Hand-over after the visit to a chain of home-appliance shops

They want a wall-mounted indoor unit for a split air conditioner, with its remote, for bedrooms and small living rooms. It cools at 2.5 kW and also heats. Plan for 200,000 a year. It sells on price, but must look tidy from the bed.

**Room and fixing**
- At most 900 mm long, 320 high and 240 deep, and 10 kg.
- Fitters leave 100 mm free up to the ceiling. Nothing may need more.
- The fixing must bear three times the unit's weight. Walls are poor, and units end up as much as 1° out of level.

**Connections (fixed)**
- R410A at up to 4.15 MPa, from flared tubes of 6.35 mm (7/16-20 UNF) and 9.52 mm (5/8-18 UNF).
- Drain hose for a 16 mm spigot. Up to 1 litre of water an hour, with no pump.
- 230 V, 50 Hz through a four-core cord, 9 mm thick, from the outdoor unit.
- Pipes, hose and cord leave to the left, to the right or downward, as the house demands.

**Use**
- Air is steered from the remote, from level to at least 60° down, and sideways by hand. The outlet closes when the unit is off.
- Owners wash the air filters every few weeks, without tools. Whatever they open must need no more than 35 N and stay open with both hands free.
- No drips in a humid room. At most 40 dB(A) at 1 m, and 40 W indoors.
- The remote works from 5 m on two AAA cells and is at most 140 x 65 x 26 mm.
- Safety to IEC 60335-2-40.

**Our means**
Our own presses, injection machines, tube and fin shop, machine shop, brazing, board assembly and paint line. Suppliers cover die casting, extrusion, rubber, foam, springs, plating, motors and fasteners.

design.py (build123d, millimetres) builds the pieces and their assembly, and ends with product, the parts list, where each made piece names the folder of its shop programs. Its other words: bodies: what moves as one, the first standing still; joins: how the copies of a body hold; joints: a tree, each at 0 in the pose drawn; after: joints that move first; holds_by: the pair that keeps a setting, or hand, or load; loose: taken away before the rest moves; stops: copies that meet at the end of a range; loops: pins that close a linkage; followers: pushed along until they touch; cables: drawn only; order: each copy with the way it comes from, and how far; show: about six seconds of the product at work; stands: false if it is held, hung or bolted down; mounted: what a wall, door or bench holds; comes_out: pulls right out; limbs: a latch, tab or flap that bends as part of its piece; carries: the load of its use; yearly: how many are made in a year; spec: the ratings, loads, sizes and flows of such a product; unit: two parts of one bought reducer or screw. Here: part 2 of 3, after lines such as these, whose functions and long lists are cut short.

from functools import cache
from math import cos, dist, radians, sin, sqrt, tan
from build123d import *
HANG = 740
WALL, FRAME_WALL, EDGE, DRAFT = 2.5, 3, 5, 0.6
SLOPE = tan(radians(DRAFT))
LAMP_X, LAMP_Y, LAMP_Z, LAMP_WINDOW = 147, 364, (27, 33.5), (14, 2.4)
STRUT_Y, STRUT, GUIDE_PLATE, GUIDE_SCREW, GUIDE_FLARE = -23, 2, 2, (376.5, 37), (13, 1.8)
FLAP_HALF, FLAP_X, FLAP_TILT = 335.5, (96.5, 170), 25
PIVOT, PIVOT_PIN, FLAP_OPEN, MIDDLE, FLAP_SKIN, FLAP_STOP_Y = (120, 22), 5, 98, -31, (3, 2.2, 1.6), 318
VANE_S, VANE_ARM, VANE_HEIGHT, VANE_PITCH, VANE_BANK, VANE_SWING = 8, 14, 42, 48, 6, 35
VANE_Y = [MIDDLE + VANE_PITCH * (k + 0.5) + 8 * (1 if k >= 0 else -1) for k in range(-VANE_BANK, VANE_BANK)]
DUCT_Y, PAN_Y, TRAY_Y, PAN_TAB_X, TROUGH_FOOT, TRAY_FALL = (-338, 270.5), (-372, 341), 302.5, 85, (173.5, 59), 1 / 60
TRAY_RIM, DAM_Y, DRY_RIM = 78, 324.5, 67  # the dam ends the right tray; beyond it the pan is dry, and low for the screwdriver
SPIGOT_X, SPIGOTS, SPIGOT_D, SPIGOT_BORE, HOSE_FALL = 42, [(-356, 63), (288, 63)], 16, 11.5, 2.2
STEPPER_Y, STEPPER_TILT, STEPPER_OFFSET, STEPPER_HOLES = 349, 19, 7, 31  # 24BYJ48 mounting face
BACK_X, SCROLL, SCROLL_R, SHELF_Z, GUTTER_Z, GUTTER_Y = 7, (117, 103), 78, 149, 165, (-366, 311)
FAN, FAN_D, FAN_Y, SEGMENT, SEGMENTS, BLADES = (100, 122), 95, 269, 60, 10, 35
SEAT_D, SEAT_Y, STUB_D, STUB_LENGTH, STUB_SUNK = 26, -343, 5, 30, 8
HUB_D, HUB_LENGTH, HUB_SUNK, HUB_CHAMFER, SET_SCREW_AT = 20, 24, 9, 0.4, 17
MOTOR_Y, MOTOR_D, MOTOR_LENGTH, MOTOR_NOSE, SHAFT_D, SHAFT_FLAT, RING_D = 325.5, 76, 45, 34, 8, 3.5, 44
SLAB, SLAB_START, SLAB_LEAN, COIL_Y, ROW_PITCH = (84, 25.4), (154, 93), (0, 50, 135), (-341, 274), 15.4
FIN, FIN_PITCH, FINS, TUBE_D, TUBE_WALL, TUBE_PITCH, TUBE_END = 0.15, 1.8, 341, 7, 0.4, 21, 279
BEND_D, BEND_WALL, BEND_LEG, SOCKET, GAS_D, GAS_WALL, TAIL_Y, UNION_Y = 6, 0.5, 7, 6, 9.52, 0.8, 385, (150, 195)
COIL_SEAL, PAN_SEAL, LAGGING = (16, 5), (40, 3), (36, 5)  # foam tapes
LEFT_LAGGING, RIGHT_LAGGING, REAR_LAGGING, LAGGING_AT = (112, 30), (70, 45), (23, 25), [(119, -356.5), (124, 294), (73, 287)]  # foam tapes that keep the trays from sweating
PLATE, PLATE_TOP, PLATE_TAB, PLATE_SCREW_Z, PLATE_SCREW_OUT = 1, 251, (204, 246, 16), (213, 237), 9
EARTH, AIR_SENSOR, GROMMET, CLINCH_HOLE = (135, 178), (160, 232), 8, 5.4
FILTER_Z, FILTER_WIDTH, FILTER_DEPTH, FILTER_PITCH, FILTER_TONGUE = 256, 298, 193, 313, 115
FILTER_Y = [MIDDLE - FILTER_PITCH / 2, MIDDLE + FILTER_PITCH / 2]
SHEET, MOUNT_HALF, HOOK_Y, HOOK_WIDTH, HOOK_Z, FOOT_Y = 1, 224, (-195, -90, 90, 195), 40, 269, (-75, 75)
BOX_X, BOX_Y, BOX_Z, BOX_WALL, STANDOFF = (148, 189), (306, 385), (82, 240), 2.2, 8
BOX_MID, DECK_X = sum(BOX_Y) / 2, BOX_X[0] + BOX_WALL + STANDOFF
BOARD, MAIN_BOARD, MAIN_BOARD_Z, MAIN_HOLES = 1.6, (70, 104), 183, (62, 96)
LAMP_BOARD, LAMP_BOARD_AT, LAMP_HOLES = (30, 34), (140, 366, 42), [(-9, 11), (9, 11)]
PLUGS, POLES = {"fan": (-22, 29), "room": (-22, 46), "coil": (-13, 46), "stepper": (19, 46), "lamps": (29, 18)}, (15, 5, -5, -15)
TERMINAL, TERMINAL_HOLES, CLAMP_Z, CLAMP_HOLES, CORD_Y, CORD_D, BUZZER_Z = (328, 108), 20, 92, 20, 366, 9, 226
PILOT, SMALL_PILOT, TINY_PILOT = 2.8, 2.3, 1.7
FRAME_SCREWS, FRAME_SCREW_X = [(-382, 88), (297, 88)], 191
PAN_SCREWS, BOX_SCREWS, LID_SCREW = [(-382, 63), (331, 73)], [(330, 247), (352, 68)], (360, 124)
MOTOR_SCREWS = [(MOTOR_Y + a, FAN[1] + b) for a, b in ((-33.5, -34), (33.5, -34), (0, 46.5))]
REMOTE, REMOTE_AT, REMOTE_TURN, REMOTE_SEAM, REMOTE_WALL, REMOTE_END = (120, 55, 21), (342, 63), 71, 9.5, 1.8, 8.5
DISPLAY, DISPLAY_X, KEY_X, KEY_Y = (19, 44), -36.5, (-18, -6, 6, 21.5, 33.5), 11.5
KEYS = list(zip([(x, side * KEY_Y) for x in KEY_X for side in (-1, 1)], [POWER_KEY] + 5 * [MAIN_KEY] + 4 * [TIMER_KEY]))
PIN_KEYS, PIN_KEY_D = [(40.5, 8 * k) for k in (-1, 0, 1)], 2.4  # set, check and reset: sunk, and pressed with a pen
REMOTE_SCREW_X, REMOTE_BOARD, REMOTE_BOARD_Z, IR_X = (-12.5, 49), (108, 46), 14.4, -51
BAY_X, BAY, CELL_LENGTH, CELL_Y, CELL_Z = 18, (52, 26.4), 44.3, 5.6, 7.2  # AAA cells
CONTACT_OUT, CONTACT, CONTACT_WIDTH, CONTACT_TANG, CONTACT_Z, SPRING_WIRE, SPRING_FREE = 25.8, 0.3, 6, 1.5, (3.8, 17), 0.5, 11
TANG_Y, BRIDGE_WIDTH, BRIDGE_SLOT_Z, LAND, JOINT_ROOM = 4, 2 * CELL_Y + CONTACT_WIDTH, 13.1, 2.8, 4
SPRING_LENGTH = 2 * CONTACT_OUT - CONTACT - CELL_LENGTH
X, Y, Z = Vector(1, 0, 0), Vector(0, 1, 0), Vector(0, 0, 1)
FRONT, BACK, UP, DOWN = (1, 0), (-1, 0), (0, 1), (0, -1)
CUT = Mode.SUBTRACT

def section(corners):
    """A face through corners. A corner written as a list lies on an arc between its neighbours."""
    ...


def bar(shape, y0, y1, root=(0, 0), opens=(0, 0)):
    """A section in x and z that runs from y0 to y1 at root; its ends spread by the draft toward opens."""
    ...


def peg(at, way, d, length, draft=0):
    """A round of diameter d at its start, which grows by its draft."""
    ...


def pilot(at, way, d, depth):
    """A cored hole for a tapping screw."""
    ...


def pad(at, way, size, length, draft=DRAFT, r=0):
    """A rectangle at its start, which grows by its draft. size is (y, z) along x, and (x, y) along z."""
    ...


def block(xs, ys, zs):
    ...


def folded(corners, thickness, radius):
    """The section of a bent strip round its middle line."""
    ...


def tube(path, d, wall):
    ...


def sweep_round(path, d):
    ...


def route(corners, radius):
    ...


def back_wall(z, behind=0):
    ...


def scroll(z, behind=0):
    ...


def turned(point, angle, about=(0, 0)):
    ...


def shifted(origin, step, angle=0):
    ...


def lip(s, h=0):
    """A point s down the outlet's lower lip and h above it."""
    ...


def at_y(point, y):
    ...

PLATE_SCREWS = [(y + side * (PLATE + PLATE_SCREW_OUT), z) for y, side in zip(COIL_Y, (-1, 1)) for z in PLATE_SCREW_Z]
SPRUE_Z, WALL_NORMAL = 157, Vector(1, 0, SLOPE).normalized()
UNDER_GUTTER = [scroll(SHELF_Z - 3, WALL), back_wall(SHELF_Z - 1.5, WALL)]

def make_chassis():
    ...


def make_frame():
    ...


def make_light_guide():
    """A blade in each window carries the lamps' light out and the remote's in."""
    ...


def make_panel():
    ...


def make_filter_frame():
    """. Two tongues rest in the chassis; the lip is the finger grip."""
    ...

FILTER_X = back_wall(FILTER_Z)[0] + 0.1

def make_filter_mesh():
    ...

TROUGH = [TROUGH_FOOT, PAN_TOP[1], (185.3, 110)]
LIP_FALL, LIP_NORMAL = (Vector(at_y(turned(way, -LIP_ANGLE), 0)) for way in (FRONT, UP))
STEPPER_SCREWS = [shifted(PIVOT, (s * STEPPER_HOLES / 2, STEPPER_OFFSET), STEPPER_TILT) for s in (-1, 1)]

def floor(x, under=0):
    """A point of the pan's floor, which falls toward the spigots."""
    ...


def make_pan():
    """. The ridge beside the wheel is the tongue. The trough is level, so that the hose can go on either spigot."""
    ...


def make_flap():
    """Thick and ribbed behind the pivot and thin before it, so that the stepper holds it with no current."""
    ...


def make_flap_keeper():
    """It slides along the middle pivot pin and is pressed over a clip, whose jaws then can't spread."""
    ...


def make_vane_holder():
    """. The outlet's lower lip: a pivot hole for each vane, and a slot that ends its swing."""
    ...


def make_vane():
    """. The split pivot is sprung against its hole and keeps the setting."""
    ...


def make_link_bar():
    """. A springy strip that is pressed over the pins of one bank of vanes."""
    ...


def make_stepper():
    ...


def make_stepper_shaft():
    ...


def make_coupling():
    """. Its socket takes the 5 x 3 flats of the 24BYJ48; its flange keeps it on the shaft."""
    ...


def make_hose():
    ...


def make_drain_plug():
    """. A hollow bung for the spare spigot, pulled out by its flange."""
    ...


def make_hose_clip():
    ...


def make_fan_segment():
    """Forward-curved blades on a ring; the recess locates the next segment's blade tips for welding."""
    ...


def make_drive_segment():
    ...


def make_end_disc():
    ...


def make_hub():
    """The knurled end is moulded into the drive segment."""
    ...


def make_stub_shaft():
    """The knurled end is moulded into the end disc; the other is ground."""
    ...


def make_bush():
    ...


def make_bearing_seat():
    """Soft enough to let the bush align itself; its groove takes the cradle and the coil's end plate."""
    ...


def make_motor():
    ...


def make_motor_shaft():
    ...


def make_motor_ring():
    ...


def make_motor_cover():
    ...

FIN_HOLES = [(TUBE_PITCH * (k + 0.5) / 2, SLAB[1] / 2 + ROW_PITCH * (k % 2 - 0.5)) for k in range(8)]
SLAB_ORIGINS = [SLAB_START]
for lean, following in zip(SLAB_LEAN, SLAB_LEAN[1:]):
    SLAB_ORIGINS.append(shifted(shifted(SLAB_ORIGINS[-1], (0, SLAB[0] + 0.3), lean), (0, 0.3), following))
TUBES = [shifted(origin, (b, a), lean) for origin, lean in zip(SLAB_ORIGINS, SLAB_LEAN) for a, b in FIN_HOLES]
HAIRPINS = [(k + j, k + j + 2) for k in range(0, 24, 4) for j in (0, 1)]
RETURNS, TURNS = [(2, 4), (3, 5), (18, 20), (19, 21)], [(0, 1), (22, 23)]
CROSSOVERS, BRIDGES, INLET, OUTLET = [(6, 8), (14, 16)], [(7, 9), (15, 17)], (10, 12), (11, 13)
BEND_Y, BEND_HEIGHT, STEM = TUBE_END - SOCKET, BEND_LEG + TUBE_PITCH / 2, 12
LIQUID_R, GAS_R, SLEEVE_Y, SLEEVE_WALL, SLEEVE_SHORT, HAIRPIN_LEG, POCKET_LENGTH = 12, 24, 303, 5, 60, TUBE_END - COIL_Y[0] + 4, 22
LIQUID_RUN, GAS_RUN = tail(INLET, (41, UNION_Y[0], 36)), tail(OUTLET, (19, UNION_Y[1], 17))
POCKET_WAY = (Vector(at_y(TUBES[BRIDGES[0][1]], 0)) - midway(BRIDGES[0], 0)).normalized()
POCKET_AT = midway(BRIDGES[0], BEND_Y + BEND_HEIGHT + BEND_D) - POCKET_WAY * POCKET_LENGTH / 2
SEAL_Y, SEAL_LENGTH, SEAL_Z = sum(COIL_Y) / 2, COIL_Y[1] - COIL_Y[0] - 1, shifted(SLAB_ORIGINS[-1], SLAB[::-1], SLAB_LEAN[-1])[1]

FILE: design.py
def make_fin_pack():
    with BuildPart() as fin:
        Box(*SLAB, FIN, align=Align.MIN)
    with BuildPart() as part:
        with Locations(*[(0, 0, k * FIN_PITCH) for k in range(FINS)]):
            add(fin.part)
        add([peg((*h, 0), Z, TUBE_D + 2 * FIN, FINS * FIN_PITCH) for h in FIN_HOLES])
        add([peg((*h, 0), Z, TUBE_D, FINS * FIN_PITCH) for h in FIN_HOLES], mode=CUT)
    return part.part


def u_path(span, leg):
    with BuildLine() as line:
        Line((0, 0, 0), (0, 0, leg))
        ThreePointArc((0, 0, leg), (span / 2, 0, leg + span / 2), (span, 0, leg))
        Line((span, 0, leg), (span, 0, 0))
    return line.wire()


def span(pair):
    return dist(TUBES[pair[0]], TUBES[pair[1]])

def make_hairpin():
    return tube(u_path(TUBE_PITCH, HAIRPIN_LEG), TUBE_D, TUBE_WALL)


def make_return_bend(pair=RETURNS[0]):
    return tube(u_path(span(pair), BEND_LEG), BEND_D, BEND_WALL)


def bridge_run(pair):
    return [(0, 0, 0), (0, 0, BEND_HEIGHT), (span(pair), 0, BEND_HEIGHT), (span(pair), 0, 0)]


def make_bridge(pair):
    """Joins the outer rows of two fin packs, and stays as low as a return bend."""
    return tube(route(bridge_run(pair), TUBE_PITCH / 2), BEND_D, BEND_WALL)


def make_branch(pipe):
    """A return bend with a stem at its crown, which ends in a brazing socket."""
    path, crown = u_path(TUBE_PITCH, BEND_LEG), Vector(TUBE_PITCH / 2, 0, BEND_HEIGHT)
    with BuildPart() as part:
        add(peg(crown - 4.5 * Z, Z, pipe + 2, STEM + 4.5))
        fillet(part.edges().sort_by(Axis.Z)[0], 1)
        add(sweep_round(path, BEND_D))
        add([sweep_round(path, BEND_D - 2 * BEND_WALL), peg(crown - 3.2 * Z, Z, pipe - 0.6, STEM), peg(crown + STEM * Z, -Z, pipe + 0.1, SOCKET)], mode=CUT)
    return part.part


def make_liquid_pipe():
    return tube(route(LIQUID_RUN, LIQUID_R), BEND_D, BEND_WALL)


def make_gas_pipe():
    return tube(route(GAS_RUN, GAS_R), GAS_D, GAS_WALL)


def make_sleeve(run, radius, pipe):
    """Lags a pipe from the last place that drips into the pan; it ends clear of the union's braze, which the fitter lags."""
    corners = [at_y(run[0][::2], SLEEVE_Y), *run[1:-1], Vector(run[-1]) + SLEEVE_SHORT * Y]
    return tube(route(corners, radius), pipe - 0.2 + 2 * SLEEVE_WALL, SLEEVE_WALL)


def make_foam_tape(size, length):
    with BuildPart() as part:
        Box(size[0], length, size[1], align=(Align.CENTER, Align.CENTER, Align.MIN))
    return part.part


def make_tray_lagging(length, width):
    return make_foam_tape((length, LAGGING[1]), width)


def make_scroll_lagging():
    """Foam tape bent round the scroll's back, with a slit for the drain hose's fork."""
    low, high, back = 52, 140, WALL + LAGGING[1]
    with BuildPart() as part:
        add(bar([scroll(low, WALL), list(scroll(100, WALL)), scroll(high, WALL), scroll(high, back), list(scroll(100, back)), scroll(low, back)], *DUCT_Y))
        add(block((30, 60), (98.5, 101.5), (low - 1, 66)), mode=CUT)
    return part.part


def make_sensor_pocket():
    with BuildPart() as part:
        add(peg((0, 0, 0), Z, BEND_D, POCKET_LENGTH))
        add(peg((0, 0, 0), Z, BEND_D - 2 * BEND_WALL, POCKET_LENGTH), mode=CUT)
    return part.part


def end_plate_outline():
    """The flat of an end plate, open to the rear round the fan's axis. It bears on the scroll, and drips from its lower corners, which lie inside the pan's rim."""
    low, high, rear = FAN[1] - SEAT_D / 2, FAN[1] + SEAT_D / 2, BACK_X + 4
    return [(174, 92), (181, 99), (181, PLATE_TOP), (rear, PLATE_TOP), (rear, GUTTER_Z + 2), (73, GUTTER_Z + 2), list(scroll(150, -1)), scroll(high, -1), (FAN[0], high), [FAN[0] + SEAT_D / 2, FAN[1]],
            (FAN[0], low), scroll(low, -0.1), list(scroll(98, -0.1)), scroll(TRAY_RIM + 8, -0.1), (75, TRAY_RIM + 1.5), (130, TRAY_RIM + 4.5), (140, 92)]


def end_plate_holes(side):
    return [(t, TUBE_D) for t in TUBES] + [(EARTH, CLINCH_HOLE), (AIR_SENSOR, GROMMET)] * (side > 0)


def end_plate_tab(side):
    return [(4, side * PLATE / 2), (PLATE / 2, side * PLATE / 2), (PLATE / 2, side * (PLATE + PLATE_TAB[2]))]


def make_end_plate(side):
    with BuildPart() as part:
        add(bar(end_plate_outline(), min(0, side * PLATE), max(0, side * PLATE)))
        add([peg(at_y(h, -2), Y, d, 4) for h, d in end_plate_holes(side)], mode=CUT)
        with BuildSketch(Plane(at_y(back_wall(PLATE_TAB[0]), 0), x_dir=WALL_NORMAL, z_dir=(-SLOPE, 0, 1))):
            add(folded(end_plate_tab(side), PLATE, PLATE))
        extrude(amount=PLATE_TAB[1] - PLATE_TAB[0])
        add([peg(at_y(back_wall(z, 1), side * (PLATE + PLATE_SCREW_OUT)), WALL_NORMAL, CLINCH_HOLE, 3) for z in PLATE_SCREW_Z], mode=CUT)
    return part.part


# SAE J513 45 degree flare fittings: pipe, thread, pitch, length of thread, flats, flared tube
LIQUID_UNION = (BEND_D, 11.11, 1.27, 11, 17, 6.35)  # 7/16-20 UNF
GAS_UNION = (GAS_D, 15.88, 1.41, 14, 22, 9.52)  # 5/8-18 UNF


def make_union(pipe, thread, pitch, length, flats, flare):
    with BuildPart() as part:
        with BuildSketch():
            RegularPolygon((flats - 3) / 2, 6, major_radius=False)
        extrude(amount=7)
        add([peg((0, 0, -8), Z, pipe + 3, 8), peg((0, 0, 7), Z, thread, length), peg((0, 0, 7 + length), Z, flare + 3, 2, -45)])
        add([peg((0, 0, -8), Z, pipe + 0.1, 8), peg((0, 0, 0), Z, flare - 1.6, length + 10)], mode=CUT)
    return part.part


def make_flare_nut(pipe, thread, pitch, length, flats, flare):
    with BuildPart() as part:
        with BuildSketch(Plane.XY.offset(8)):
            RegularPolygon(flats / 2, 6, major_radius=False)
        extrude(amount=length + 5)
        add([peg((0, 0, 8), Z, thread, length), peg((0, 0, 8 + length), Z, flare + 3, 1.4, -45), peg((0, 0, 8), Z, flare + 0.2, length + 5)], mode=CUT)
    return part.part


def make_thermistor():
    with BuildPart() as part:
        add(peg((0, 0, 0), Z, 5, 20))
        fillet(part.edges().sort_by(Axis.Z)[0], 2)
    return part.part


def make_grommet():
    with BuildPart() as part:
        add([peg((0, 0, -1.5), Z, GROMMET + 0.2, PLATE + 3), peg((0, 0, 0), -Z, GROMMET + 1.6, 1.5), peg((0, 0, PLATE), Z, GROMMET + 3, 1.5)])
        add(peg((0, 0, -2), Z, 4.6, 6), mode=CUT)
    return part.part


def make_earth_lug():
    with BuildPart() as part:
        add([peg((0, 0, 0), Z, 8, 0.8), block((0, 8), (-2, 2), (0, 0.8)), block((7, 14), (-2, 2), (0, 3.5))])
        add(peg((0, 0, 0), Z, 4.3, 1), mode=CUT)
    return part.part


# ---------------------------------------------------------------- Wall plate
MOUNT_Z = (11, HOOK_Z - 4)
HOOK = [(SHEET / 2, MOUNT_Z[1]), (SHEET / 2, HOOK_Z - SHEET / 2), (BACK_X + 1.6, HOOK_Z - SHEET / 2), (BACK_X + 1.6, HOOK_Z + 9)]
FOOT = [(SHEET / 2, MOUNT_Z[0]), (SHEET / 2, 7.6), (5.8, 7.6), (5.8, 3.6)]
MOUNT_WINDOWS = [((y, 135), (115, 170)) for y in (-135, 0, 135)]
MOUNT_HOLES = [(y, HOOK_Z - 11) for y in HOOK_Y] + [(y, 28) for y in (-200, 0, 200)]


def make_wall_plate():
    """The chassis hangs on four hooks, each over a wall screw; two feet catch behind barbs in its floor and keep it from lifting or swinging out."""
    with BuildPart() as part:
        with BuildSketch(Plane.YZ):
            with Locations((0, sum(MOUNT_Z) / 2)):
                RectangleRounded(2 * MOUNT_HALF, MOUNT_Z[1] - MOUNT_Z[0], 5)
            for centre, size in MOUNT_WINDOWS:
                with Locations(centre):
                    RectangleRounded(*size, 8, mode=CUT)
            with Locations(*MOUNT_HOLES):
                Circle(2.5, mode=CUT)
        extrude(amount=SHEET)
        for corners, places in ((HOOK, HOOK_Y), (FOOT, FOOT_Y)):
            add([bar(folded(corners, SHEET, SHEET), y - HOOK_WIDTH / 2, y + HOOK_WIDTH / 2) for y in places])
    return part.part


# ---------------------------------------------------------------- Electrics
BOX_SIZE, BOX_CENTRE = (BOX_Y[1] - BOX_Y[0], BOX_Z[1] - BOX_Z[0]), (BOX_MID, sum(BOX_Z) / 2)
MAIN_SCREWS = [(BOX_MID + a * MAIN_HOLES[0] / 2, MAIN_BOARD_Z + b * MAIN_HOLES[1] / 2) for a in (-1, 1) for b in (-1, 1)]
TERMINAL_SCREWS = [(TERMINAL[0], TERMINAL[1] + s * TERMINAL_HOLES / 2) for s in (-1, 1)]
CLAMP_SCREWS = [(CORD_Y + s * CLAMP_HOLES / 2, CLAMP_Z) for s in (-1, 1)]
LAMP_SCREWS = [(LAMP_BOARD_AT[1] + a, LAMP_BOARD_AT[2] + b) for a, b in LAMP_HOLES]
BOX_POSTS, CLAMP_X = [(BOX_X[1], *LID_SCREW), (FRAME_SCREW_X, *FRAME_SCREWS[1])], DECK_X + 3


def make_control_box():
    floor = BOX_X[0] + BOX_WALL
    with BuildPart() as part:
        add(pad((BOX_X[1], *BOX_CENTRE), -X, BOX_SIZE, BOX_X[1] - BOX_X[0], r=5))
        # Ears for the chassis's posts; the lower one carries the indicator board behind it
        add([block((BOX_X[0], floor), (322, 338), (238, 254)), block((BOX_X[0], floor), (344, 381), (47, 84))])
        add([peg((LAMP_BOARD_AT[0] + BOARD, *s), X, 6, 7, 1) for s in LAMP_SCREWS])
        y, z = FRAME_SCREWS[1]
        add(pad((BOX_X[1], y + 6, z), -X, (9, 1.6), BOX_X[1] - BOX_X[0]))
        add(pad((BOX_X[1], *BOX_CENTRE), -X, [s - 3.6 for s in BOX_SIZE], BOX_X[1] - floor, -DRAFT, 3.2), mode=CUT)
        for x, screws in ((DECK_X, MAIN_SCREWS + TERMINAL_SCREWS), (CLAMP_X, CLAMP_SCREWS)):
            add([peg((x, *s), -X, 6, x - floor + 1, 1) for s in screws])
            add([pilot((x, *s), -X, SMALL_PILOT, 9) for s in screws], mode=CUT)
        add(pad((CLAMP_X - CORD_D + 0.5, CORD_Y, CLAMP_Z), -X, (16, 2), 3))
        add([peg(p, -X, 7.6, p[0] - BOX_X[0], 1) for p in BOX_POSTS])
        add([pilot(p, -X, PILOT, 14) for p in BOX_POSTS] + box_post_bores(), mode=CUT)
        add([peg((BOX_X[0], *s), X, 4.2, BOX_WALL) for s in BOX_SCREWS], mode=CUT)
        add([pilot((LAMP_BOARD_AT[0] + BOARD, *s), X, SMALL_PILOT, 10) for s in LAMP_SCREWS], mode=CUT)
        # A slot for the cord's bend, and notches for the other leads
        add([pad((BOX_X[0], CORD_Y, BOX_Z[0] - 7), X, (CORD_D + 1, 22), 42), pad((180, BOX_Y[0] + 1, TERMINAL[1]), X, (6, 4), 20)], mode=CUT)
        add([pad((175, y, 223), X, (6, 14), 20) for y in BOX_Y], mode=CUT)
    return part.part


def box_post_bores():
    return [peg((x - 13.5, y, z), -X, 4.2, 32, 1) for x, y, z in BOX_POSTS]


def make_box_cover():
    with BuildPart() as part:
        add(pad((BOX_X[1], *BOX_CENTRE), X, BOX_SIZE, 2, 0, 5))
        add(pad((BOX_X[1], *BOX_CENTRE), -X, [s - 4.2 for s in BOX_SIZE], 3, -1, 3))
        add(pad((BOX_X[1], *BOX_CENTRE), -X, [s - 7 for s in BOX_SIZE], 3, 1, 1.6), mode=CUT)
        add(pad((BOX_X[1], CORD_Y, BOX_Z[0] + 1.3), -X, (CORD_D + 1, 2.4), 26, -DRAFT))
        add(pad((BOX_X[1] + 8, BOX_MID, TERMINAL[1]), -X, (24, 1.4), 7))  # finger grip
        add(peg((BOX_X[1], *LID_SCREW), X, 4, 2), mode=CUT)
        add([pad((BOX_X[1], BOX_MID, BUZZER_Z + 4 * k), X, (30, 2), 2, 0) for k in range(-2, 2)], mode=CUT)  # lets sound and warm air out
    return part.part


def make_cord_clamp():
    with BuildPart() as part:
        with BuildSketch():
            SlotCenterToCenter(CLAMP_HOLES, 8)
            with GridLocations(CLAMP_HOLES, 0, 2, 1):
                Circle(1.7, mode=CUT)
        extrude(amount=2.8)
        add(pad((0, 0, 0), -Z, (11, 1.6), 0.8, 0))
    return part.part


def make_terminal_block():
    """Four poles: live, neutral, signal and earth."""
    with BuildPart() as part:
        add(block((-20, 20), (-10, 10), (0, 15)))
        add([peg((s * TERMINAL_HOLES / 2, 0, z), Z, d, 15) for s in (-1, 1) for z, d in ((0, 3.4), (2, 6.4))], mode=CUT)
        add([peg((x, y, 15), -Z, 5, 4) for x in POLES for y in (-6, 6)], mode=CUT)
    return part.part


def board(size, holes):
    with BuildPart() as part:
        with BuildSketch():
            RectangleRounded(*size, 2)
            for centre, d in holes:
                with Locations(centre):
                    Circle(d / 2, mode=CUT)
        extrude(amount=BOARD)
    return part.part


MAIN_BOARD_HOLES = [((y - BOX_MID, z - MAIN_BOARD_Z), 3.2) for y, z in MAIN_SCREWS]
MAINS_LEADS, MAINS_HOLE = [(-20 + 7 * k, -47) for k in range(3)], 1.5
LAMP_BOARD_HOLES = [(h, 3.2) for h in LAMP_HOLES]
CONTACTS = [(BAY_X - CONTACT_OUT, 0), *[(BAY_X + CONTACT_OUT, s * TANG_Y) for s in (-1, 1)]]  # the tangs of the bridge and the two contacts, clear of all keys

REMOTE_BOARD_HOLES = [((x, 0), 5.2) for x in REMOTE_SCREW_X]
IR_LEADS, IR_HOLE, CONTACT_HOLE = [(IR_X, -1.27), (IR_X, 1.27)], 0.9, 1.8


def make_main_board():
    return board(MAIN_BOARD, MAIN_BOARD_HOLES + [(c, MAINS_HOLE) for c in MAINS_LEADS])


def make_indicator_board():
    return board(LAMP_BOARD, LAMP_BOARD_HOLES)


def make_remote_board():
    return board(REMOTE_BOARD, REMOTE_BOARD_HOLES + [(c, CONTACT_HOLE) for c in CONTACTS] + [(c, IR_HOLE) for c in IR_LEADS])


# ---------------------------------------------------------------- Remote
KEYPAD_Z, KEYPAD, KEYPAD_X = REMOTE_BOARD_Z + BOARD, (69, 46), 9.8

def remote_half(side, inset=0):
    """The upper (1) or lower (-1) half of the remote's body, or the room in it."""
    deep = (REMOTE[2] - REMOTE_SEAM if side > 0 else REMOTE_SEAM) - inset
    with BuildPart() as part:
        add(pad((0, 0, REMOTE_SEAM), side * Z, [s - 2 * inset for s in REMOTE[:2]], deep, -1))
        fillet(part.edges().filter_by(Axis.Y).group_by(Axis.Z)[-1 if side > 0 else 0], REMOTE_END - inset)
        if not inset:
            fillet([e for e in part.edges() if abs(e.center().Y) > 20 and abs(e.center().Z - REMOTE_SEAM) > 0.1], 2)
    return part.part


def lamp_hole():
    return peg((-REMOTE[0] / 2 - 1, 0, REMOTE_SEAM), X, 3.6, 4)


def make_remote_top():
    roof = REMOTE[2] - REMOTE_WALL
    with BuildPart() as part:
        add(remote_half(1))
        add([remote_half(1, REMOTE_WALL), lamp_hole()], mode=CUT)
        add([pad((*at, roof), Z, [s + 0.6 for s in size], 2, 1, r + 0.3) for at, (size, r, _) in KEYS], mode=CUT)
        add([peg((*at, roof), Z, PIN_KEY_D + 0.5, 2, 1) for at in PIN_KEYS], mode=CUT)
        add(pad((DISPLAY_X, 0, roof), Z, DISPLAY, 2, 1, 1), mode=CUT)
        # Ribs that press the keypad down, and screw bosses
        add([pad((x, y, KEYPAD_Z + 0.75), Z, (length, 1), 2.8) for x, y, length in ((KEYPAD_X, -22.2, 64), (16, 0, 41), (KEYPAD_X, 22.2, 64))])
        for x in REMOTE_SCREW_X:
            add(peg((x, 0, 11), Z, 4.6, 8.5, DRAFT))
            add(pilot((x, 0, 11), Z, TINY_PILOT, 8.6), mode=CUT)
    return part.part


def bay_room():
    """. The cells' bay, with a rebate for the door and a recess for a fingernail."""
    return [pad((BAY_X, 0, 12.6), -Z, BAY, 13), pad((BAY_X, 0, 1.5), -Z, (BAY[0] + 2.4, BAY[1] + 0.3), 2, 0), pad((BAY_X - BAY[0] / 2 - 1.5, 9, 1.1), -Z, (1.6, 7), 2, 0)]


def screw_wells():
    return [peg((x, 0, REMOTE_SEAM), -Z, 4.6, 10, 1) for x in REMOTE_SCREW_X]


def make_remote_bottom():
    with BuildPart() as part:
        add(remote_half(-1))
        add([remote_half(-1, REMOTE_WALL), lamp_hole()], mode=CUT)
        # Cell bay, screw wells, and ribs that carry the board and guide the top
        add(pad((BAY_X, 0, REMOTE_BOARD_Z), -Z, (BAY[0] + 3.4, BAY[1] + 3), 13.4))
        add([peg((x, 0, 11), -Z, 7.4, 10, 1) for x in REMOTE_SCREW_X])
        add([pad((x, s * 22.6, REMOTE_BOARD_Z), -Z, (1.1, 5.8), 13) for x in (-40, -10, 20, 42) for s in (-1, 1)])
        add([pad((x, s * 25.4, REMOTE_SEAM), -Z, (1.1, 1.6), 8.1) for x in (-40, -10, 20, 42) for s in (-1, 1)])
        add(bay_room() + screw_wells() + [peg((x, 0, 9), Z, 2.6, 2) for x in REMOTE_SCREW_X], mode=CUT)
        add([pad((BAY_X + x, y, 12), Z, (12.2, width + 0.8), 3, 0) for x, y, width in ((-20, 0, BRIDGE_WIDTH), (20, -CELL_Y, CONTACT_WIDTH), (20, CELL_Y, CONTACT_WIDTH))], mode=CUT)
        add([pad((BAY_X + s * (CONTACT_OUT + 0.25), s * CELL_Y + t, 4), Z, (2, 0.9), 8.7) for s in (-1, 1) for t in (-4, 4)])  # ribs that keep a reversed cell off the plus contact
        add([pad((BAY_X, s * (BAY[1] / 2 + 0.5), 9), Z, (14, 4.6), 6) for s in (-1, 1)], mode=CUT)
    return part.part


def make_battery_door():
    """. Two legs snap over the bay's side walls; a notch in one end takes a fingernail."""
    half = BAY[1] / 2 - 0.1
    with BuildPart() as part:
        add(pad((0, 0, 0), Z, (BAY[0] + 2, 2 * half), 1.5, 0))
        add(pad((BAY[0] / 2 + 1, 0, 0), Z, (3, 10), 1.5, 0, 1), mode=CUT)
        with BuildSketch(Plane.YZ):
            add(section([(half, 1), (half + 0.1, 9), (half + 0.6, 9.5), (half + 0.6, 9.9), (half - 0.2, 11.6), (half - 0.8, 11.6), (half - 0.95, 1)]))
            mirror(about=Plane.YZ)
        extrude(amount=5, both=True)
    return part.part


def make_keypad():
    """Each key stands on a thin web over its pads, which a print of carbon ink under it bridges."""
    face = REMOTE[2] - KEYPAD_Z
    with BuildPart() as part:
        add(pad((KEYPAD_X, 0, 0), Z, KEYPAD, 1, 0, 2))
        for at, (size, r, height) in KEYS:
            add(pad((*at, 1), Z, size, face + height - 1, -1, r))
            add(pad((*at, 0), Z, [s + 2 for s in size], 0.5, 0, r + 1), mode=CUT)
        add([peg((*at, 1), Z, PIN_KEY_D, face - 1.5, -1) for at in PIN_KEYS])
        fillet([e for e in part.edges().filter_by(Plane.XY) if e.center().Z > face], 0.6)
        add([peg((*at, 0), Z, PIN_KEY_D + 2, 0.5) for at in PIN_KEYS] + [peg((REMOTE_SCREW_X[0], 0, 0), Z, 5, 1)], mode=CUT)
        # Notches round the cells' solder joints, open to the screw boss and to the mat's end
        add([pad((x + way, y, 0), Z, (JOINT_ROOM + 2, JOINT_ROOM), 1, 0, 1.5) for (x, y), way in zip(CONTACTS, (-1, 1, 1))], mode=CUT)
    return part.part


def make_display():
    with BuildPart() as part:
        Box(DISPLAY[0] + 4, DISPLAY[1] + 2, 2.8, align=(Align.CENTER, Align.CENTER, Align.MIN))
    return part.part


def make_ir_lamp():
    with BuildPart() as part:
        add(peg((-3.5, 0, 0), -X, 3, 5.2))
        fillet(part.edges().sort_by(Axis.X)[0], 1.4)
        add(peg((-3.5, 0, 0), -X, 3.8, 1))
        for _, y in IR_LEADS:
            add([block((-4, 0.25), (y - 0.25, y + 0.25), (-0.25, 0.25)), block((-0.25, 0.25), (y - 0.25, y + 0.25), (0, 6.9))])
    return part.part


def make_contact(width=CONTACT_WIDTH, tang_y=CELL_Y - TANG_Y):
    """. The tang is soldered in the board, and stands out of it in a notch of the keypad; the bay's end wall backs the plate."""
    with BuildPart() as part:
        for y, wide, top in ((0, width, REMOTE_BOARD_Z), (tang_y, CONTACT_TANG, CONTACT_Z[1])):
            add(block((-CONTACT / 2, CONTACT / 2), (y - wide / 2, y + wide / 2), (CONTACT_Z[0], top)))
    return part.part


def make_cell_bridge():
    """. It puts the cells in series and straddles the bay's rib; its one tang stands between the two columns of keys."""
    half = BRIDGE_WIDTH / 2 - CONTACT_WIDTH
    with BuildPart() as part:
        add(make_contact(BRIDGE_WIDTH, 0))
        add(block((-CONTACT, CONTACT), (-half, half), (0, BRIDGE_SLOT_Z)), mode=CUT)
    return part.part


def make_cell_spring():
    """. It stands on the minus contact."""
    return tube(Edge.make_line((0, 0, 0), (0, 0, SPRING_LENGTH)), CONTACT_WIDTH, SPRING_WIRE)


# ---------------------------------------------------------------- Standard parts
def make_screw(d, length):
    with BuildPart() as part:
        add(peg((0, 0, 0), Z, 1.9 * d, 0.83 * d))
        fillet(part.edges().sort_by(Axis.Z)[-1], 0.35 * d)
        add([peg((0, 0, 0), -Z, d, length - 0.8 * d), peg((0, 0, 0.8 * d - length), -Z, d, 0.8 * d, -26.5)])
    return part.part


def make_machine_screw(length):
    with BuildPart() as part:
        add(peg((0, 0, 0), Z, 8, 3.1))
        fillet(part.edges().sort_by(Axis.Z)[-1], 1.6)
        add(peg((0, 0, 0), -Z, 4, length))
        chamfer(part.edges().sort_by(Axis.Z)[0], 0.48)
    return part.part


def make_clinch_nut():
    with BuildPart() as part:
        add([peg((0, 0, 0), Z, 7.9, 2), peg((0, 0, 0), -Z, CLINCH_HOLE, 0.9)])
        add(peg((0, 0, -1), Z, 4, 3), mode=CUT)
    return part.part


def make_lock_washer():
    with BuildPart() as part:
        add(peg((0, 0, 0), Z, 8, 0.5))
        add(peg((0, 0, 0), Z, 4.3, 0.5), mode=CUT)
    return part.part


def make_pin(d, length, lead=0.48):
    with BuildPart() as part:
        add(peg((0, 0, 0), Z, d, length))
        chamfer(part.edges().filter_by(GeomType.CIRCLE), lead)
    return part.part


def make_set_screw():
    with BuildPart() as part:
        add(peg((0, 0, 0), -Z, 4, 6))
        chamfer(part.edges().sort_by(Axis.Z)[0], 0.45)
        with BuildSketch():
            RegularPolygon(1, 6, major_radius=False)
        extrude(amount=-2, mode=CUT)
    return part.part


def make_cell():
    with BuildPart() as part:
        add([peg((0, 0, 0), Z, 10.3, CELL_LENGTH - 1.2), peg((0, 0, 0), Z, 3.7, CELL_LENGTH)])
    return part.part


# ---------------------------------------------------------------- Assembly
UNIT = Pos(0, 0, HANG)
HANDSET = Pos(*REMOTE_AT) * Rot(Z=REMOTE_TURN)


def aim(at, way, across=None):
    """Stands a piece in the unit, with its z along way."""
    return UNIT * Plane(at, x_dir=across, z_dir=way).location


def on_fan(y, turn=0):
    return aim(at_y(FAN, y), -Y, X) * Rot(Z=turn)


def on_tubes(pair, y, way):
    a, b = (Vector(at_y(TUBES[k], y)) for k in pair)
    return aim(a, way, b - a)


def on_lip(y):
    return aim(at_y(lip(VANE_S), y), LIP_NORMAL, LIP_FALL)


def on_stepper(tilt):
    return aim(at_y(PIVOT, STEPPER_Y), Y, at_y(turned(BACK, tilt), 0))


def stuck_on(a, b, y):
    """The middle of a flat face from a to b, with z to the left of that way."""
    way = Vector(at_y(b, 0)) - Vector(at_y(a, 0))
    return aim(Vector(at_y(a, y)) + way / 2, way.cross(Y), way)


def under_tray(x, y):
    return stuck_on(floor(x + 1, WALL), floor(x - 1, WALL), y)


def in_bay(side):
    """The face of a minus contact, with z along its cell."""
    return HANDSET * Pos(BAY_X - side * (CONTACT_OUT - CONTACT / 2), side * CELL_Y, CELL_Z) * Rot(Y=90 * side)


if __name__ == "__main__":
    segment, fin_pack, hairpin, bend, vane, link_bar = make_fan_segment(), make_fin_pack(), make_hairpin(), make_return_bend(), make_vane(), make_link_bar()
    filter_frame, mesh, ring, thermistor, contact, cell = make_filter_frame(), make_filter_mesh(), make_motor_ring(), make_thermistor(), make_contact(), make_cell()
    screw, small_screw, tiny_screw, machine_screw, nut = make_screw(3.5, 13), make_screw(2.9, 9.5), make_screw(2.2, 9.5), make_machine_screw(6), make_clinch_nut()
    spring, end_bend, disc_y = make_cell_spring(), make_return_bend(TURNS[0]), FAN_Y - SEGMENTS * SEGMENT
    assembly = Compound(children=[
        UNIT * make_chassis(),  # Chassis-1
        UNIT * make_frame(),  # Front frame-1
        UNIT * make_light_guide(),  # Light guide-1
        UNIT * make_panel(),  # Front panel-1
        UNIT * make_wall_plate(),  # Wall plate-1
        *[UNIT * Pos(FILTER_X, y, FILTER_Z) * filter_frame for y in FILTER_Y],  # Filter frame
        *[UNIT * Pos(FILTER_X + FILTER_DEPTH / 2, y, FILTER_Z + 2) * mesh for y in FILTER_Y],  # Filter mesh
        UNIT * make_pan(),  # Drain pan-1
        UNIT * Pos(at_y(PIVOT, 0)) * Rot(Y=-FLAP_TILT) * make_flap(),  # Flap-1
        UNIT * Pos(at_y(PIVOT, 0)) * Rot(Y=-FLAP_TILT) * make_flap_keeper(),  # Flap keeper-1
        on_lip(0) * Pos(X=-VANE_S) * make_vane_holder(),  # Vane holder-1
        *[on_lip(y) * vane for y in VANE_Y],  # Vane
        *[on_lip(y) * Pos(VANE_ARM, 0, VANE_HEIGHT + 0.1) * link_bar for y in VANE_Y[::VANE_BANK]],  # Link bar
        on_stepper(STEPPER_TILT) * make_stepper(),  # Flap motor-1
        on_stepper(FLAP_TILT) * make_stepper_shaft(),  # Flap motor shaft-1
        on_stepper(FLAP_TILT) * make_coupling(),  # Flap coupling-1
        UNIT * Pos(58, *SPIGOTS[0]) * Rot(X=-HOSE_FALL) * make_hose(),  # Drain hose-1
        UNIT * Pos(55, *SPIGOTS[0]) * make_hose_clip(),  # Hose clip-1
        aim((SPIGOT_X, *SPIGOTS[1]), X) * make_drain_plug(),  # Drain plug-1
        stuck_on(*TROUGH[:2], SEAL_Y) * Pos(X=1) * make_foam_tape(PAN_SEAL, SEAL_LENGTH),  # Pan seal-1
        aim(at_y(back_wall(SEAL_Z), SEAL_Y), WALL_NORMAL, (-SLOPE, 0, 1)) * make_foam_tape(COIL_SEAL, SEAL_LENGTH),  # Coil seal-1
        stuck_on(*UNDER_GUTTER, sum(GUTTER_Y) / 2) * Pos(X=1.5) * make_foam_tape(LAGGING, GUTTER_Y[1] - GUTTER_Y[0]),  # Gutter lagging-1
        UNIT * make_scroll_lagging(),  # Scroll lagging-1
        under_tray(*LAGGING_AT[0]) * make_tray_lagging(*LEFT_LAGGING),  # Left tray lagging-1
        under_tray(*LAGGING_AT[1]) * make_tray_lagging(*RIGHT_LAGGING),  # Right tray lagging-1
        under_tray(*LAGGING_AT[2]) * make_tray_lagging(*REAR_LAGGING),  # Rear tray lagging-1
        on_fan(FAN_Y) * make_drive_segment(),  # Drive segment-1
        *[on_fan(FAN_Y - k * SEGMENT, 4 * k) * segment for k in range(1, SEGMENTS)],  # Fan segment
        on_fan(disc_y) * make_end_disc(),  # End disc-1
        on_fan(disc_y + STUB_SUNK) * make_stub_shaft(),  # Stub shaft-1
        on_fan(FAN_Y - HUB_SUNK) * make_hub(),  # Fan hub-1
        aim((FAN[0] + SHAFT_FLAT + 6, FAN_Y - HUB_SUNK + SET_SCREW_AT, FAN[1]), X) * make_set_screw(),  # Set screw-1
        on_fan(SEAT_Y + 5.8) * make_bush(),  # Bearing bush-1
        on_fan(SEAT_Y + 4.3) * make_bearing_seat(),  # Bearing seat-1
        on_fan(MOTOR_Y) * make_motor(),  # Fan motor-1
        on_fan(MOTOR_Y) * make_motor_shaft(),  # Fan motor shaft-1
        *[aim(at_y(FAN, MOTOR_Y + s * MOTOR_LENGTH / 2), s * Y) * ring for s in (-1, 1)],  # Motor ring
        UNIT * make_motor_cover(),  # Motor cover-1
        *[aim(at_y(o, COIL_Y[0]), Y, at_y(turned(UP, lean), 0)) * fin_pack for o, lean in zip(SLAB_ORIGINS, SLAB_LEAN)],  # Fin pack
        UNIT * Pos(Y=COIL_Y[0]) * make_end_plate(-1),  # Left end plate-1
        UNIT * Pos(Y=COIL_Y[1]) * make_end_plate(1),  # Right end plate-1
        *[on_tubes(pair, TUBE_END, -Y) * hairpin for pair in HAIRPINS],  # Hairpin
        *[on_tubes(pair, BEND_Y, Y) * bend for pair in RETURNS],  # Return bend
        *[on_tubes(pair, BEND_Y, Y) * end_bend for pair in TURNS],  # End bend
        on_tubes(CROSSOVERS[0], BEND_Y, Y) * make_return_bend(CROSSOVERS[0]),  # Front crossover-1
        on_tubes(CROSSOVERS[1], BEND_Y, Y) * make_return_bend(CROSSOVERS[1]),  # Top crossover-1
        on_tubes(BRIDGES[0], BEND_Y, Y) * make_bridge(BRIDGES[0]),  # Front bridge-1
        on_tubes(BRIDGES[1], BEND_Y, Y) * make_bridge(BRIDGES[1]),  # Top bridge-1
        on_tubes(INLET, BEND_Y, Y) * make_branch(BEND_D),  # Liquid branch-1
        on_tubes(OUTLET, BEND_Y, Y) * make_branch(GAS_D),  # Gas branch-1
        UNIT * make_liquid_pipe(),  # Liquid pipe-1
        UNIT * make_gas_pipe(),  # Gas pipe-1
        aim(LIQUID_RUN[-1], -Y, X) * make_union(*LIQUID_UNION),  # Liquid union-1
        aim(LIQUID_RUN[-1], -Y, X) * make_flare_nut(*LIQUID_UNION),  # Liquid flare nut-1
        aim(GAS_RUN[-1], -Y, X) * make_union(*GAS_UNION),  # Gas union-1

        aim(GAS_RUN[-1], -Y, X) * make_flare_nut(*GAS_UNION),  # Gas flare nut-1
        UNIT * make_sleeve(LIQUID_RUN, LIQUID_R, BEND_D),  # Liquid sleeve-1
        UNIT * make_sleeve(GAS_RUN, GAS_R, GAS_D),  # Gas sleeve-1
        aim(POCKET_AT, POCKET_WAY) * make_sensor_pocket(),  # Sensor pocket-1
        aim(POCKET_AT, POCKET_WAY) * Pos(Z=3) * thermistor,  # Thermistor-1
        aim(at_y(AIR_SENSOR, COIL_Y[1] - 14), Y) * thermistor,  # Thermistor-2
        aim(at_y(AIR_SENSOR, COIL_Y[1]), Y) * make_grommet(),  # Grommet-1
        aim(at_y(EARTH, COIL_Y[1] + PLATE), Y, -Z) * make_earth_lug(),  # Earth lug-1

        aim(at_y(EARTH, COIL_Y[1] + PLATE + 0.8), Y) * make_lock_washer(),  # Lock washer-1
        *[aim(at_y(back_wall(z, -PLATE), y), WALL_NORMAL) * nut for y, z in PLATE_SCREWS],  # Clinch nut
        aim(at_y(EARTH, COIL_Y[1]), -Y) * nut,  # Clinch nut-5
        UNIT * make_control_box(),  # Control box-1
        UNIT * make_box_cover(),  # Box cover-1
        aim((DECK_X, BOX_MID, MAIN_BOARD_Z), X, Y) * make_main_board(),  # Main board-1
        aim(LAMP_BOARD_AT, X, Y) * make_indicator_board(),  # Indicator board-1
        aim((DECK_X, *TERMINAL), X, Z) * make_terminal_block(),  # Terminal block-1
        aim((CLAMP_X, CORD_Y, CLAMP_Z), X, Y) * make_cord_clamp(),  # Cord clamp-1
        *[aim((FAN[0] + WALL, *s), X) * screw for s in MOTOR_SCREWS],  # Screw
        *[aim((PAN_TAB_X + WALL, *s), X) * screw for s in PAN_SCREWS],  # Screw
        *[aim((BOX_X[0] + BOX_WALL, *s), X) * screw for s in BOX_SCREWS],  # Screw
        aim((BOX_X[1] + 2, *LID_SCREW), X) * screw,  # Screw
        *[aim((FRAME_SCREW_X + WALL, *s), X) * screw for s in FRAME_SCREWS],  # Screw
        *[aim(at_y(back_wall(z, WALL), y), -WALL_NORMAL) * machine_screw for y, z in PLATE_SCREWS],  # Coil screw
        aim(at_y(EARTH, COIL_Y[1] + PLATE + 1.3), Y) * machine_screw,  # Earth screw-1
        *[aim(at_y(s, STEPPER_Y + 0.8), Y) * small_screw for s in STEPPER_SCREWS],  # Small screw
        *[aim((LAMP_BOARD_AT[0], *s), -X) * small_screw for s in LAMP_SCREWS],  # Small screw
        *[aim((DECK_X + BOARD, *s), X) * small_screw for s in MAIN_SCREWS],  # Small screw
        *[aim((DECK_X + 2, *s), X) * small_screw for s in TERMINAL_SCREWS],  # Small screw
        *[aim((CLAMP_X + 2.8, *s), X) * small_screw for s in CLAMP_SCREWS],  # Small screw
        aim((LAMP_X, *GUIDE_SCREW), -X) * small_screw,  # Small screw
        HANDSET * make_remote_top(),  # Remote top-1
        HANDSET * make_remote_bottom(),  # Remote bottom-1
        HANDSET * Pos(X=BAY_X) * make_battery_door(),  # Battery door-1
        HANDSET * Pos(Z=KEYPAD_Z) * make_keypad(),  # Keypad-1
        HANDSET * Pos(Z=KEYPAD_Z) * Rot(X=180) * make_remote_board(),  # Remote board-1
        HANDSET * Pos(DISPLAY_X, 0, KEYPAD_Z) * make_display(),  # Display-1
        HANDSET * Pos(IR_X, 0, REMOTE_SEAM) * make_ir_lamp(),  # Infrared lamp-1
        *[HANDSET * Pos(BAY_X + CONTACT_OUT, s * CELL_Y) * Rot(Z=90 + 90 * s) * contact for s in (-1, 1)],  # Cell contact
        HANDSET * Pos(CONTACTS[0]) * make_cell_bridge(),  # Cell bridge-1
        *[in_bay(s) * spring for s in (-1, 1)],  # Cell spring
        *[in_bay(s) * Pos(Z=SPRING_LENGTH) * cell for s in (-1, 1)],  # Cell
        *[HANDSET * Pos(x, 0, REMOTE_SEAM) * Rot(X=180) * tiny_screw for x in REMOTE_SCREW_X],  # Remote screw
    ])


# ---------------------------------------------------------------- Product
def up(point):
    return list(Vector(point) + HANG * Z)


def copies(name, first, last):
    return [f"{name}-{k}" for k in range(first, last + 1)]


def made(folder, material, finish, **more):
    return {"folder": folder, "material": material, "finish": finish, **more}


def bought(name, material, finish, grams, **more):
    return {"bought": name, "material": material, "finish": finish, "grams": grams, **more}


def flare_thread(union, male):
    return [{"male": male, "d": union[1], "pitch": union[2], "from": [0, 0, 8 - male], "to": [0, 0, 8 - male + union[3]]}]


def put(names, way=None, travel=None, **more):
    return {"put": [names] if isinstance(names, str) else names, **({"from": list(way), "travel": travel} if way else {}), **more}


def lead(d, colour, *points):
    """A cable that passes each point on the way from its neighbour to the next."""
    ways = [(Vector(b) - Vector(a)).normalized() for a, b in zip([points[0], *points], [*points[1:], points[-1]])]
    return {"d": d, "finish": f"{colour} plastic", "through": [["unit", up(p), list(way)] for p, way in zip(points, ways)]}


def on_main_board(place, above=0):
    return DECK_X + BOARD + above, BOX_MID + place[0], MAIN_BOARD_Z + place[1]


def plugged(name):
    """The end of a lead, in its plug on the main board."""
    return on_main_board(PLUGS[name], 5)


def pole(k, beside):
    return DECK_X + 7, TERMINAL[0] + beside, TERMINAL[1] + POLES[k]


IVORY, GREY, WHITE = "#e6e2d3 plastic", "#8d9092 plastic", "#efeee8 plastic"
CORD_X, CORD_R = CLAMP_X - CORD_D / 2, 28
CORD_BEND = [at_y(shifted((CORD_X - CORD_R, CLAMP_Z), (CORD_R, 0), -angle), CORD_Y) for angle in (90, 60, 30, 0)]
CORD_END, CORES = (CORD_X, CORD_Y, CLAMP_Z + 9), ("brown", "blue", "red", "green")
FLAP_NORMAL = at_y(turned(DOWN, FLAP_TILT), 0)
WHEEL = ["Drive segment-1", *copies("Fan segment", 1, SEGMENTS - 1), "End disc-1"]
HAIRPIN_OF = {k: f"Hairpin-{n + 1}" for n, pair in enumerate(HAIRPINS) for k in pair}
BENDS = [*copies("Return bend", 1, len(RETURNS)), *copies("End bend", 1, len(TURNS)), "Front crossover-1", "Top crossover-1", "Front bridge-1", "Top bridge-1", "Liquid branch-1", "Gas branch-1"]
VANES = range(1, 2 * VANE_BANK + 1)
LEADERS = (1, VANE_BANK + 1)
SIDES, TEST_BAR = (("left", -1), ("right", 1)), 41.5
TRAY_LAGGINGS = [f"{name} tray lagging-1" for name in ("Left", "Right", "Rear")]
CELL_CONTACTS = [*copies("Cell contact", 1, 2), "Cell bridge-1"]
HANDSET_PIECES = ["Remote top-1", "Remote bottom-1", "Battery door-1", "Keypad-1", "Remote board-1", "Display-1", "Infrared lamp-1", *CELL_CONTACTS, *[f"{name}-{k}" for name in ("Cell spring", "Cell", "Remote screw") for k in (1, 2)]]

product = {
    "name": "Split air conditioner, wall-mounted indoor unit with remote",
    "yearly": 200000,
    "pieces": {
        "Chassis": made("chassis", "HIPS", IVORY),
        "Front frame": made("front_frame", "HIPS", IVORY),
        "Light guide": made("light_guide", "PS", "clear"),
        "Front panel": made("front_panel", "ABS", IVORY),
        "Wall plate": made("wall_plate", "galvanised steel S250GD", "zinc steel"),
        "Filter frame": made("filter_frame", "PP", GREY),
        "Filter mesh": made("filter_mesh", "fabric", "dark grey fabric"),  # woven PP
        "Drain pan": made("drain_pan", "HIPS", "#3a3936 plastic"),
        "Drain plug": made("drain_plug", "rubber EPDM", "black rubber"),
        "Pan seal": bought("self-adhesive closed-cell foam tape 40 x 3", "foam", "grey foam", 3),
        "Coil seal": bought("self-adhesive closed-cell foam tape 16 x 5", "foam", "grey foam", 2),
        "Gutter lagging": bought("self-adhesive closed-cell foam tape 36 x 5", "foam", "grey foam", 5),
        "Scroll lagging": bought("self-adhesive closed-cell foam tape 94 x 5", "foam", "grey foam", 12),
        "Left tray lagging": bought("self-adhesive closed-cell foam tape 30 x 5", "foam", "grey foam", 0.7),
        "Right tray lagging": bought("self-adhesive closed-cell foam tape 45 x 5", "foam", "grey foam", 0.6),
        "Rear tray lagging": bought("self-adhesive closed-cell foam tape 25 x 5", "foam", "grey foam", 0.2),
        "Flap": made("flap", "ABS", IVORY),
        "Flap keeper": made("flap_keeper", "acetal (POM)", IVORY),
        "Vane holder": made("vane_holder", "ABS", "#3a3936 plastic"),
        "Vane": made("vane", "PP", "#3a3936 plastic", flexible=True),
        "Link bar": made("link_bar", "PP", "#3a3936 plastic", flexible=True),
        "Flap motor": bought("geared stepper motor 24BYJ48 12 V 1 W, 64:1", "steel", "zinc steel", 32),
        "Flap motor shaft": bought("geared stepper motor 24BYJ48 12 V 1 W, 64:1", "brass", "brass", 3),
        "Flap coupling": made("flap_coupling", "acetal (POM)", "white plastic"),
        "Drain hose": bought("corrugated insulated drain hose with a soft cuff for a 16 mm spigot", "TPE", "light grey plastic", 45),
        "Hose clip": bought("spring hose clip 20 mm", "stainless spring steel 301", "stainless steel", 3, flexible=True),
        "Drive segment": made("drive_segment", "SAN", "black plastic"),
        "Fan segment": made("fan_segment", "SAN", "black plastic"),
        "End disc": made("end_disc", "SAN", "black plastic"),
        "Stub shaft": made("stub_shaft", "stainless steel 304", "stainless steel"),
        "Fan hub": made("fan_hub", "aluminium 6061-T6", "aluminium", threads=[{"male": False, "d": 4, "pitch": 0.7, "from": [HUB_D / 2, 0, -SET_SCREW_AT], "to": [SHAFT_D / 2, 0, -SET_SCREW_AT]}]),
        "Set screw": {"bought": "ISO4026 M4x6"},
        "Bearing bush": made("bearing_bush", "acetal (POM)", "white plastic"),
        "Bearing seat": made("bearing_seat", "rubber EPDM", "black rubber"),
        "Fan motor": bought("brushless fan motor 12 V 15 W 1300 rpm with driver and speed signal", "steel", "zinc steel", 650),
        "Fan motor shaft": bought("brushless fan motor 12 V 15 W 1300 rpm with driver and speed signal", "steel", "steel", 30),
        "Motor ring": made("motor_ring", "rubber EPDM", "black rubber"),
        "Motor cover": made("motor_cover", "ABS V0", GREY),
        "Fin pack": made("fin_pack", "aluminium 1050-H14", "aluminium"),
        "Left end plate": made("left_end_plate", "galvanised steel DX51D", "zinc steel"),
        "Right end plate": made("right_end_plate", "galvanised steel DX51D", "zinc steel"),
        "Hairpin": made("hairpin", "copper", "copper"),
        "Return bend": made("return_bend", "copper", "copper"),
        "End bend": made("end_bend", "copper", "copper"),
        "Front crossover": made("front_crossover", "copper", "copper"),
        "Top crossover": made("top_crossover", "copper", "copper"),
        "Front bridge": made("front_bridge", "copper", "copper"),
        "Top bridge": made("top_bridge", "copper", "copper"),
        "Liquid branch": bought("copper three-way return bend, 6 mm legs at 21 mm, 6 mm socket", "copper", "copper", 6),
        "Gas branch": bought("copper three-way return bend, 6 mm legs at 21 mm, 3/8 in socket", "copper", "copper", 9),
        "Liquid pipe": made("liquid_pipe", "copper", "copper"),
        "Gas pipe": made("gas_pipe", "copper", "copper"),
        "Liquid union": bought("flare half union 1/4 in, 7/16-20 UNF, with brazing socket", "brass", "brass", 16, threads=flare_thread(LIQUID_UNION, True)),
        "Liquid flare nut": bought("flare nut 1/4 in, 7/16-20 UNF", "brass", "brass", 20, threads=flare_thread(LIQUID_UNION, False)),
        "Gas union": bought("flare half union 3/8 in, 5/8-18 UNF, with brazing socket", "brass", "brass", 30, threads=flare_thread(GAS_UNION, True)),
        "Gas flare nut": bought("flare nut 3/8 in, 5/8-18 UNF", "brass", "brass", 32, threads=flare_thread(GAS_UNION, False)),
        "Liquid sleeve": bought("foam pipe insulation, 6 mm bore, 5 mm wall", "foam", "grey foam", 6),
        "Gas sleeve": bought("foam pipe insulation, 9.5 mm bore, 5 mm wall", "foam", "grey foam", 6),
        "Sensor pocket": made("sensor_pocket", "copper", "copper"),
        "Thermistor": bought("NTC thermistor probe 10k, 5 x 20", "copper", "copper", 2),
        "Grommet": bought("rubber grommet for an 8 mm hole, 4.6 mm bore", "rubber EPDM", "black rubber", 0.3),
        "Earth lug": bought("crimp ring terminal M4", "copper", "tin", 1),
        "Lock washer": bought("toothed lock washer DIN 6798 A4.3", "spring steel", "zinc steel", 0.2),
        "Clinch nut": {"bought": "CLINCH M4"},
        "Control box": made("control_box", "ABS V0", GREY),
        "Box cover": made("box_cover", "ABS V0", GREY),
        "Main board": made("main_board", "FR4", "green plastic"),
        "Indicator board": made("indicator_board", "FR4", "green plastic"),
        "Terminal block": bought("terminal strip, 4 poles at 10 mm, 250 V 20 A", "PBT-GF30 V0", "white plastic", 30),
        "Cord clamp": made("cord_clamp", "PA6-GF30 V0", "white plastic"),
        "Screw": {"bought": "TAPPING 3.5x13"},
        "Coil screw": {"bought": "ISO7045 M4x6"},  # with a nylon locking patch
        "Earth screw": {"bought": "ISO7045 M4x6"},
        "Small screw": {"bought": "TAPPING 2.9x9.5"},
        "Remote top": made("remote_top", "ABS", WHITE),
        "Remote bottom": made("remote_bottom", "ABS", WHITE),
        "Battery door": made("battery_door", "ABS", WHITE),
        "Keypad": made("keypad", "silicone", "light grey rubber"),
        "Remote board": made("remote_board", "FR4", "green plastic"),
        "Display": bought("segment LCD module 3 V, I2C, 46 x 23", "glass", "#4a5250 plastic", 6),
        "Infrared lamp": bought("infrared LED 3 mm 940 nm, leads formed", "acrylic", "black plastic", 0.2),
        "Cell contact": made("cell_contact", "steel DC01", "nickel"),
        "Cell bridge": made("cell_bridge", "steel DC01", "nickel"),
        "Cell spring": made("cell_spring", "spring steel", "nickel"),
        "Cell": {"bought": "CELL AAA"},
        "Remote screw": {"bought": "TAPPING 2.2x9.5"},
    },
    "bodies": {
        "unit": [],
        "fan": [*WHEEL, "Stub shaft-1", "Fan hub-1", "Set screw-1", "Fan motor shaft-1"],
        "flap": ["Flap-1", "Flap keeper-1", "Flap coupling-1", "Flap motor shaft-1"],
        "panel": ["Front panel-1"],
        "remote": HANDSET_PIECES,
        **{f"filter {k}": [f"Filter frame-{k}", f"Filter mesh-{k}"] for k in (1, 2)},
        **{f"vane {k}": [f"Vane-{k}"] for k in VANES},
        **{f"bar {k}": [f"Link bar-{k}"] for k in (1, 2)},
    },
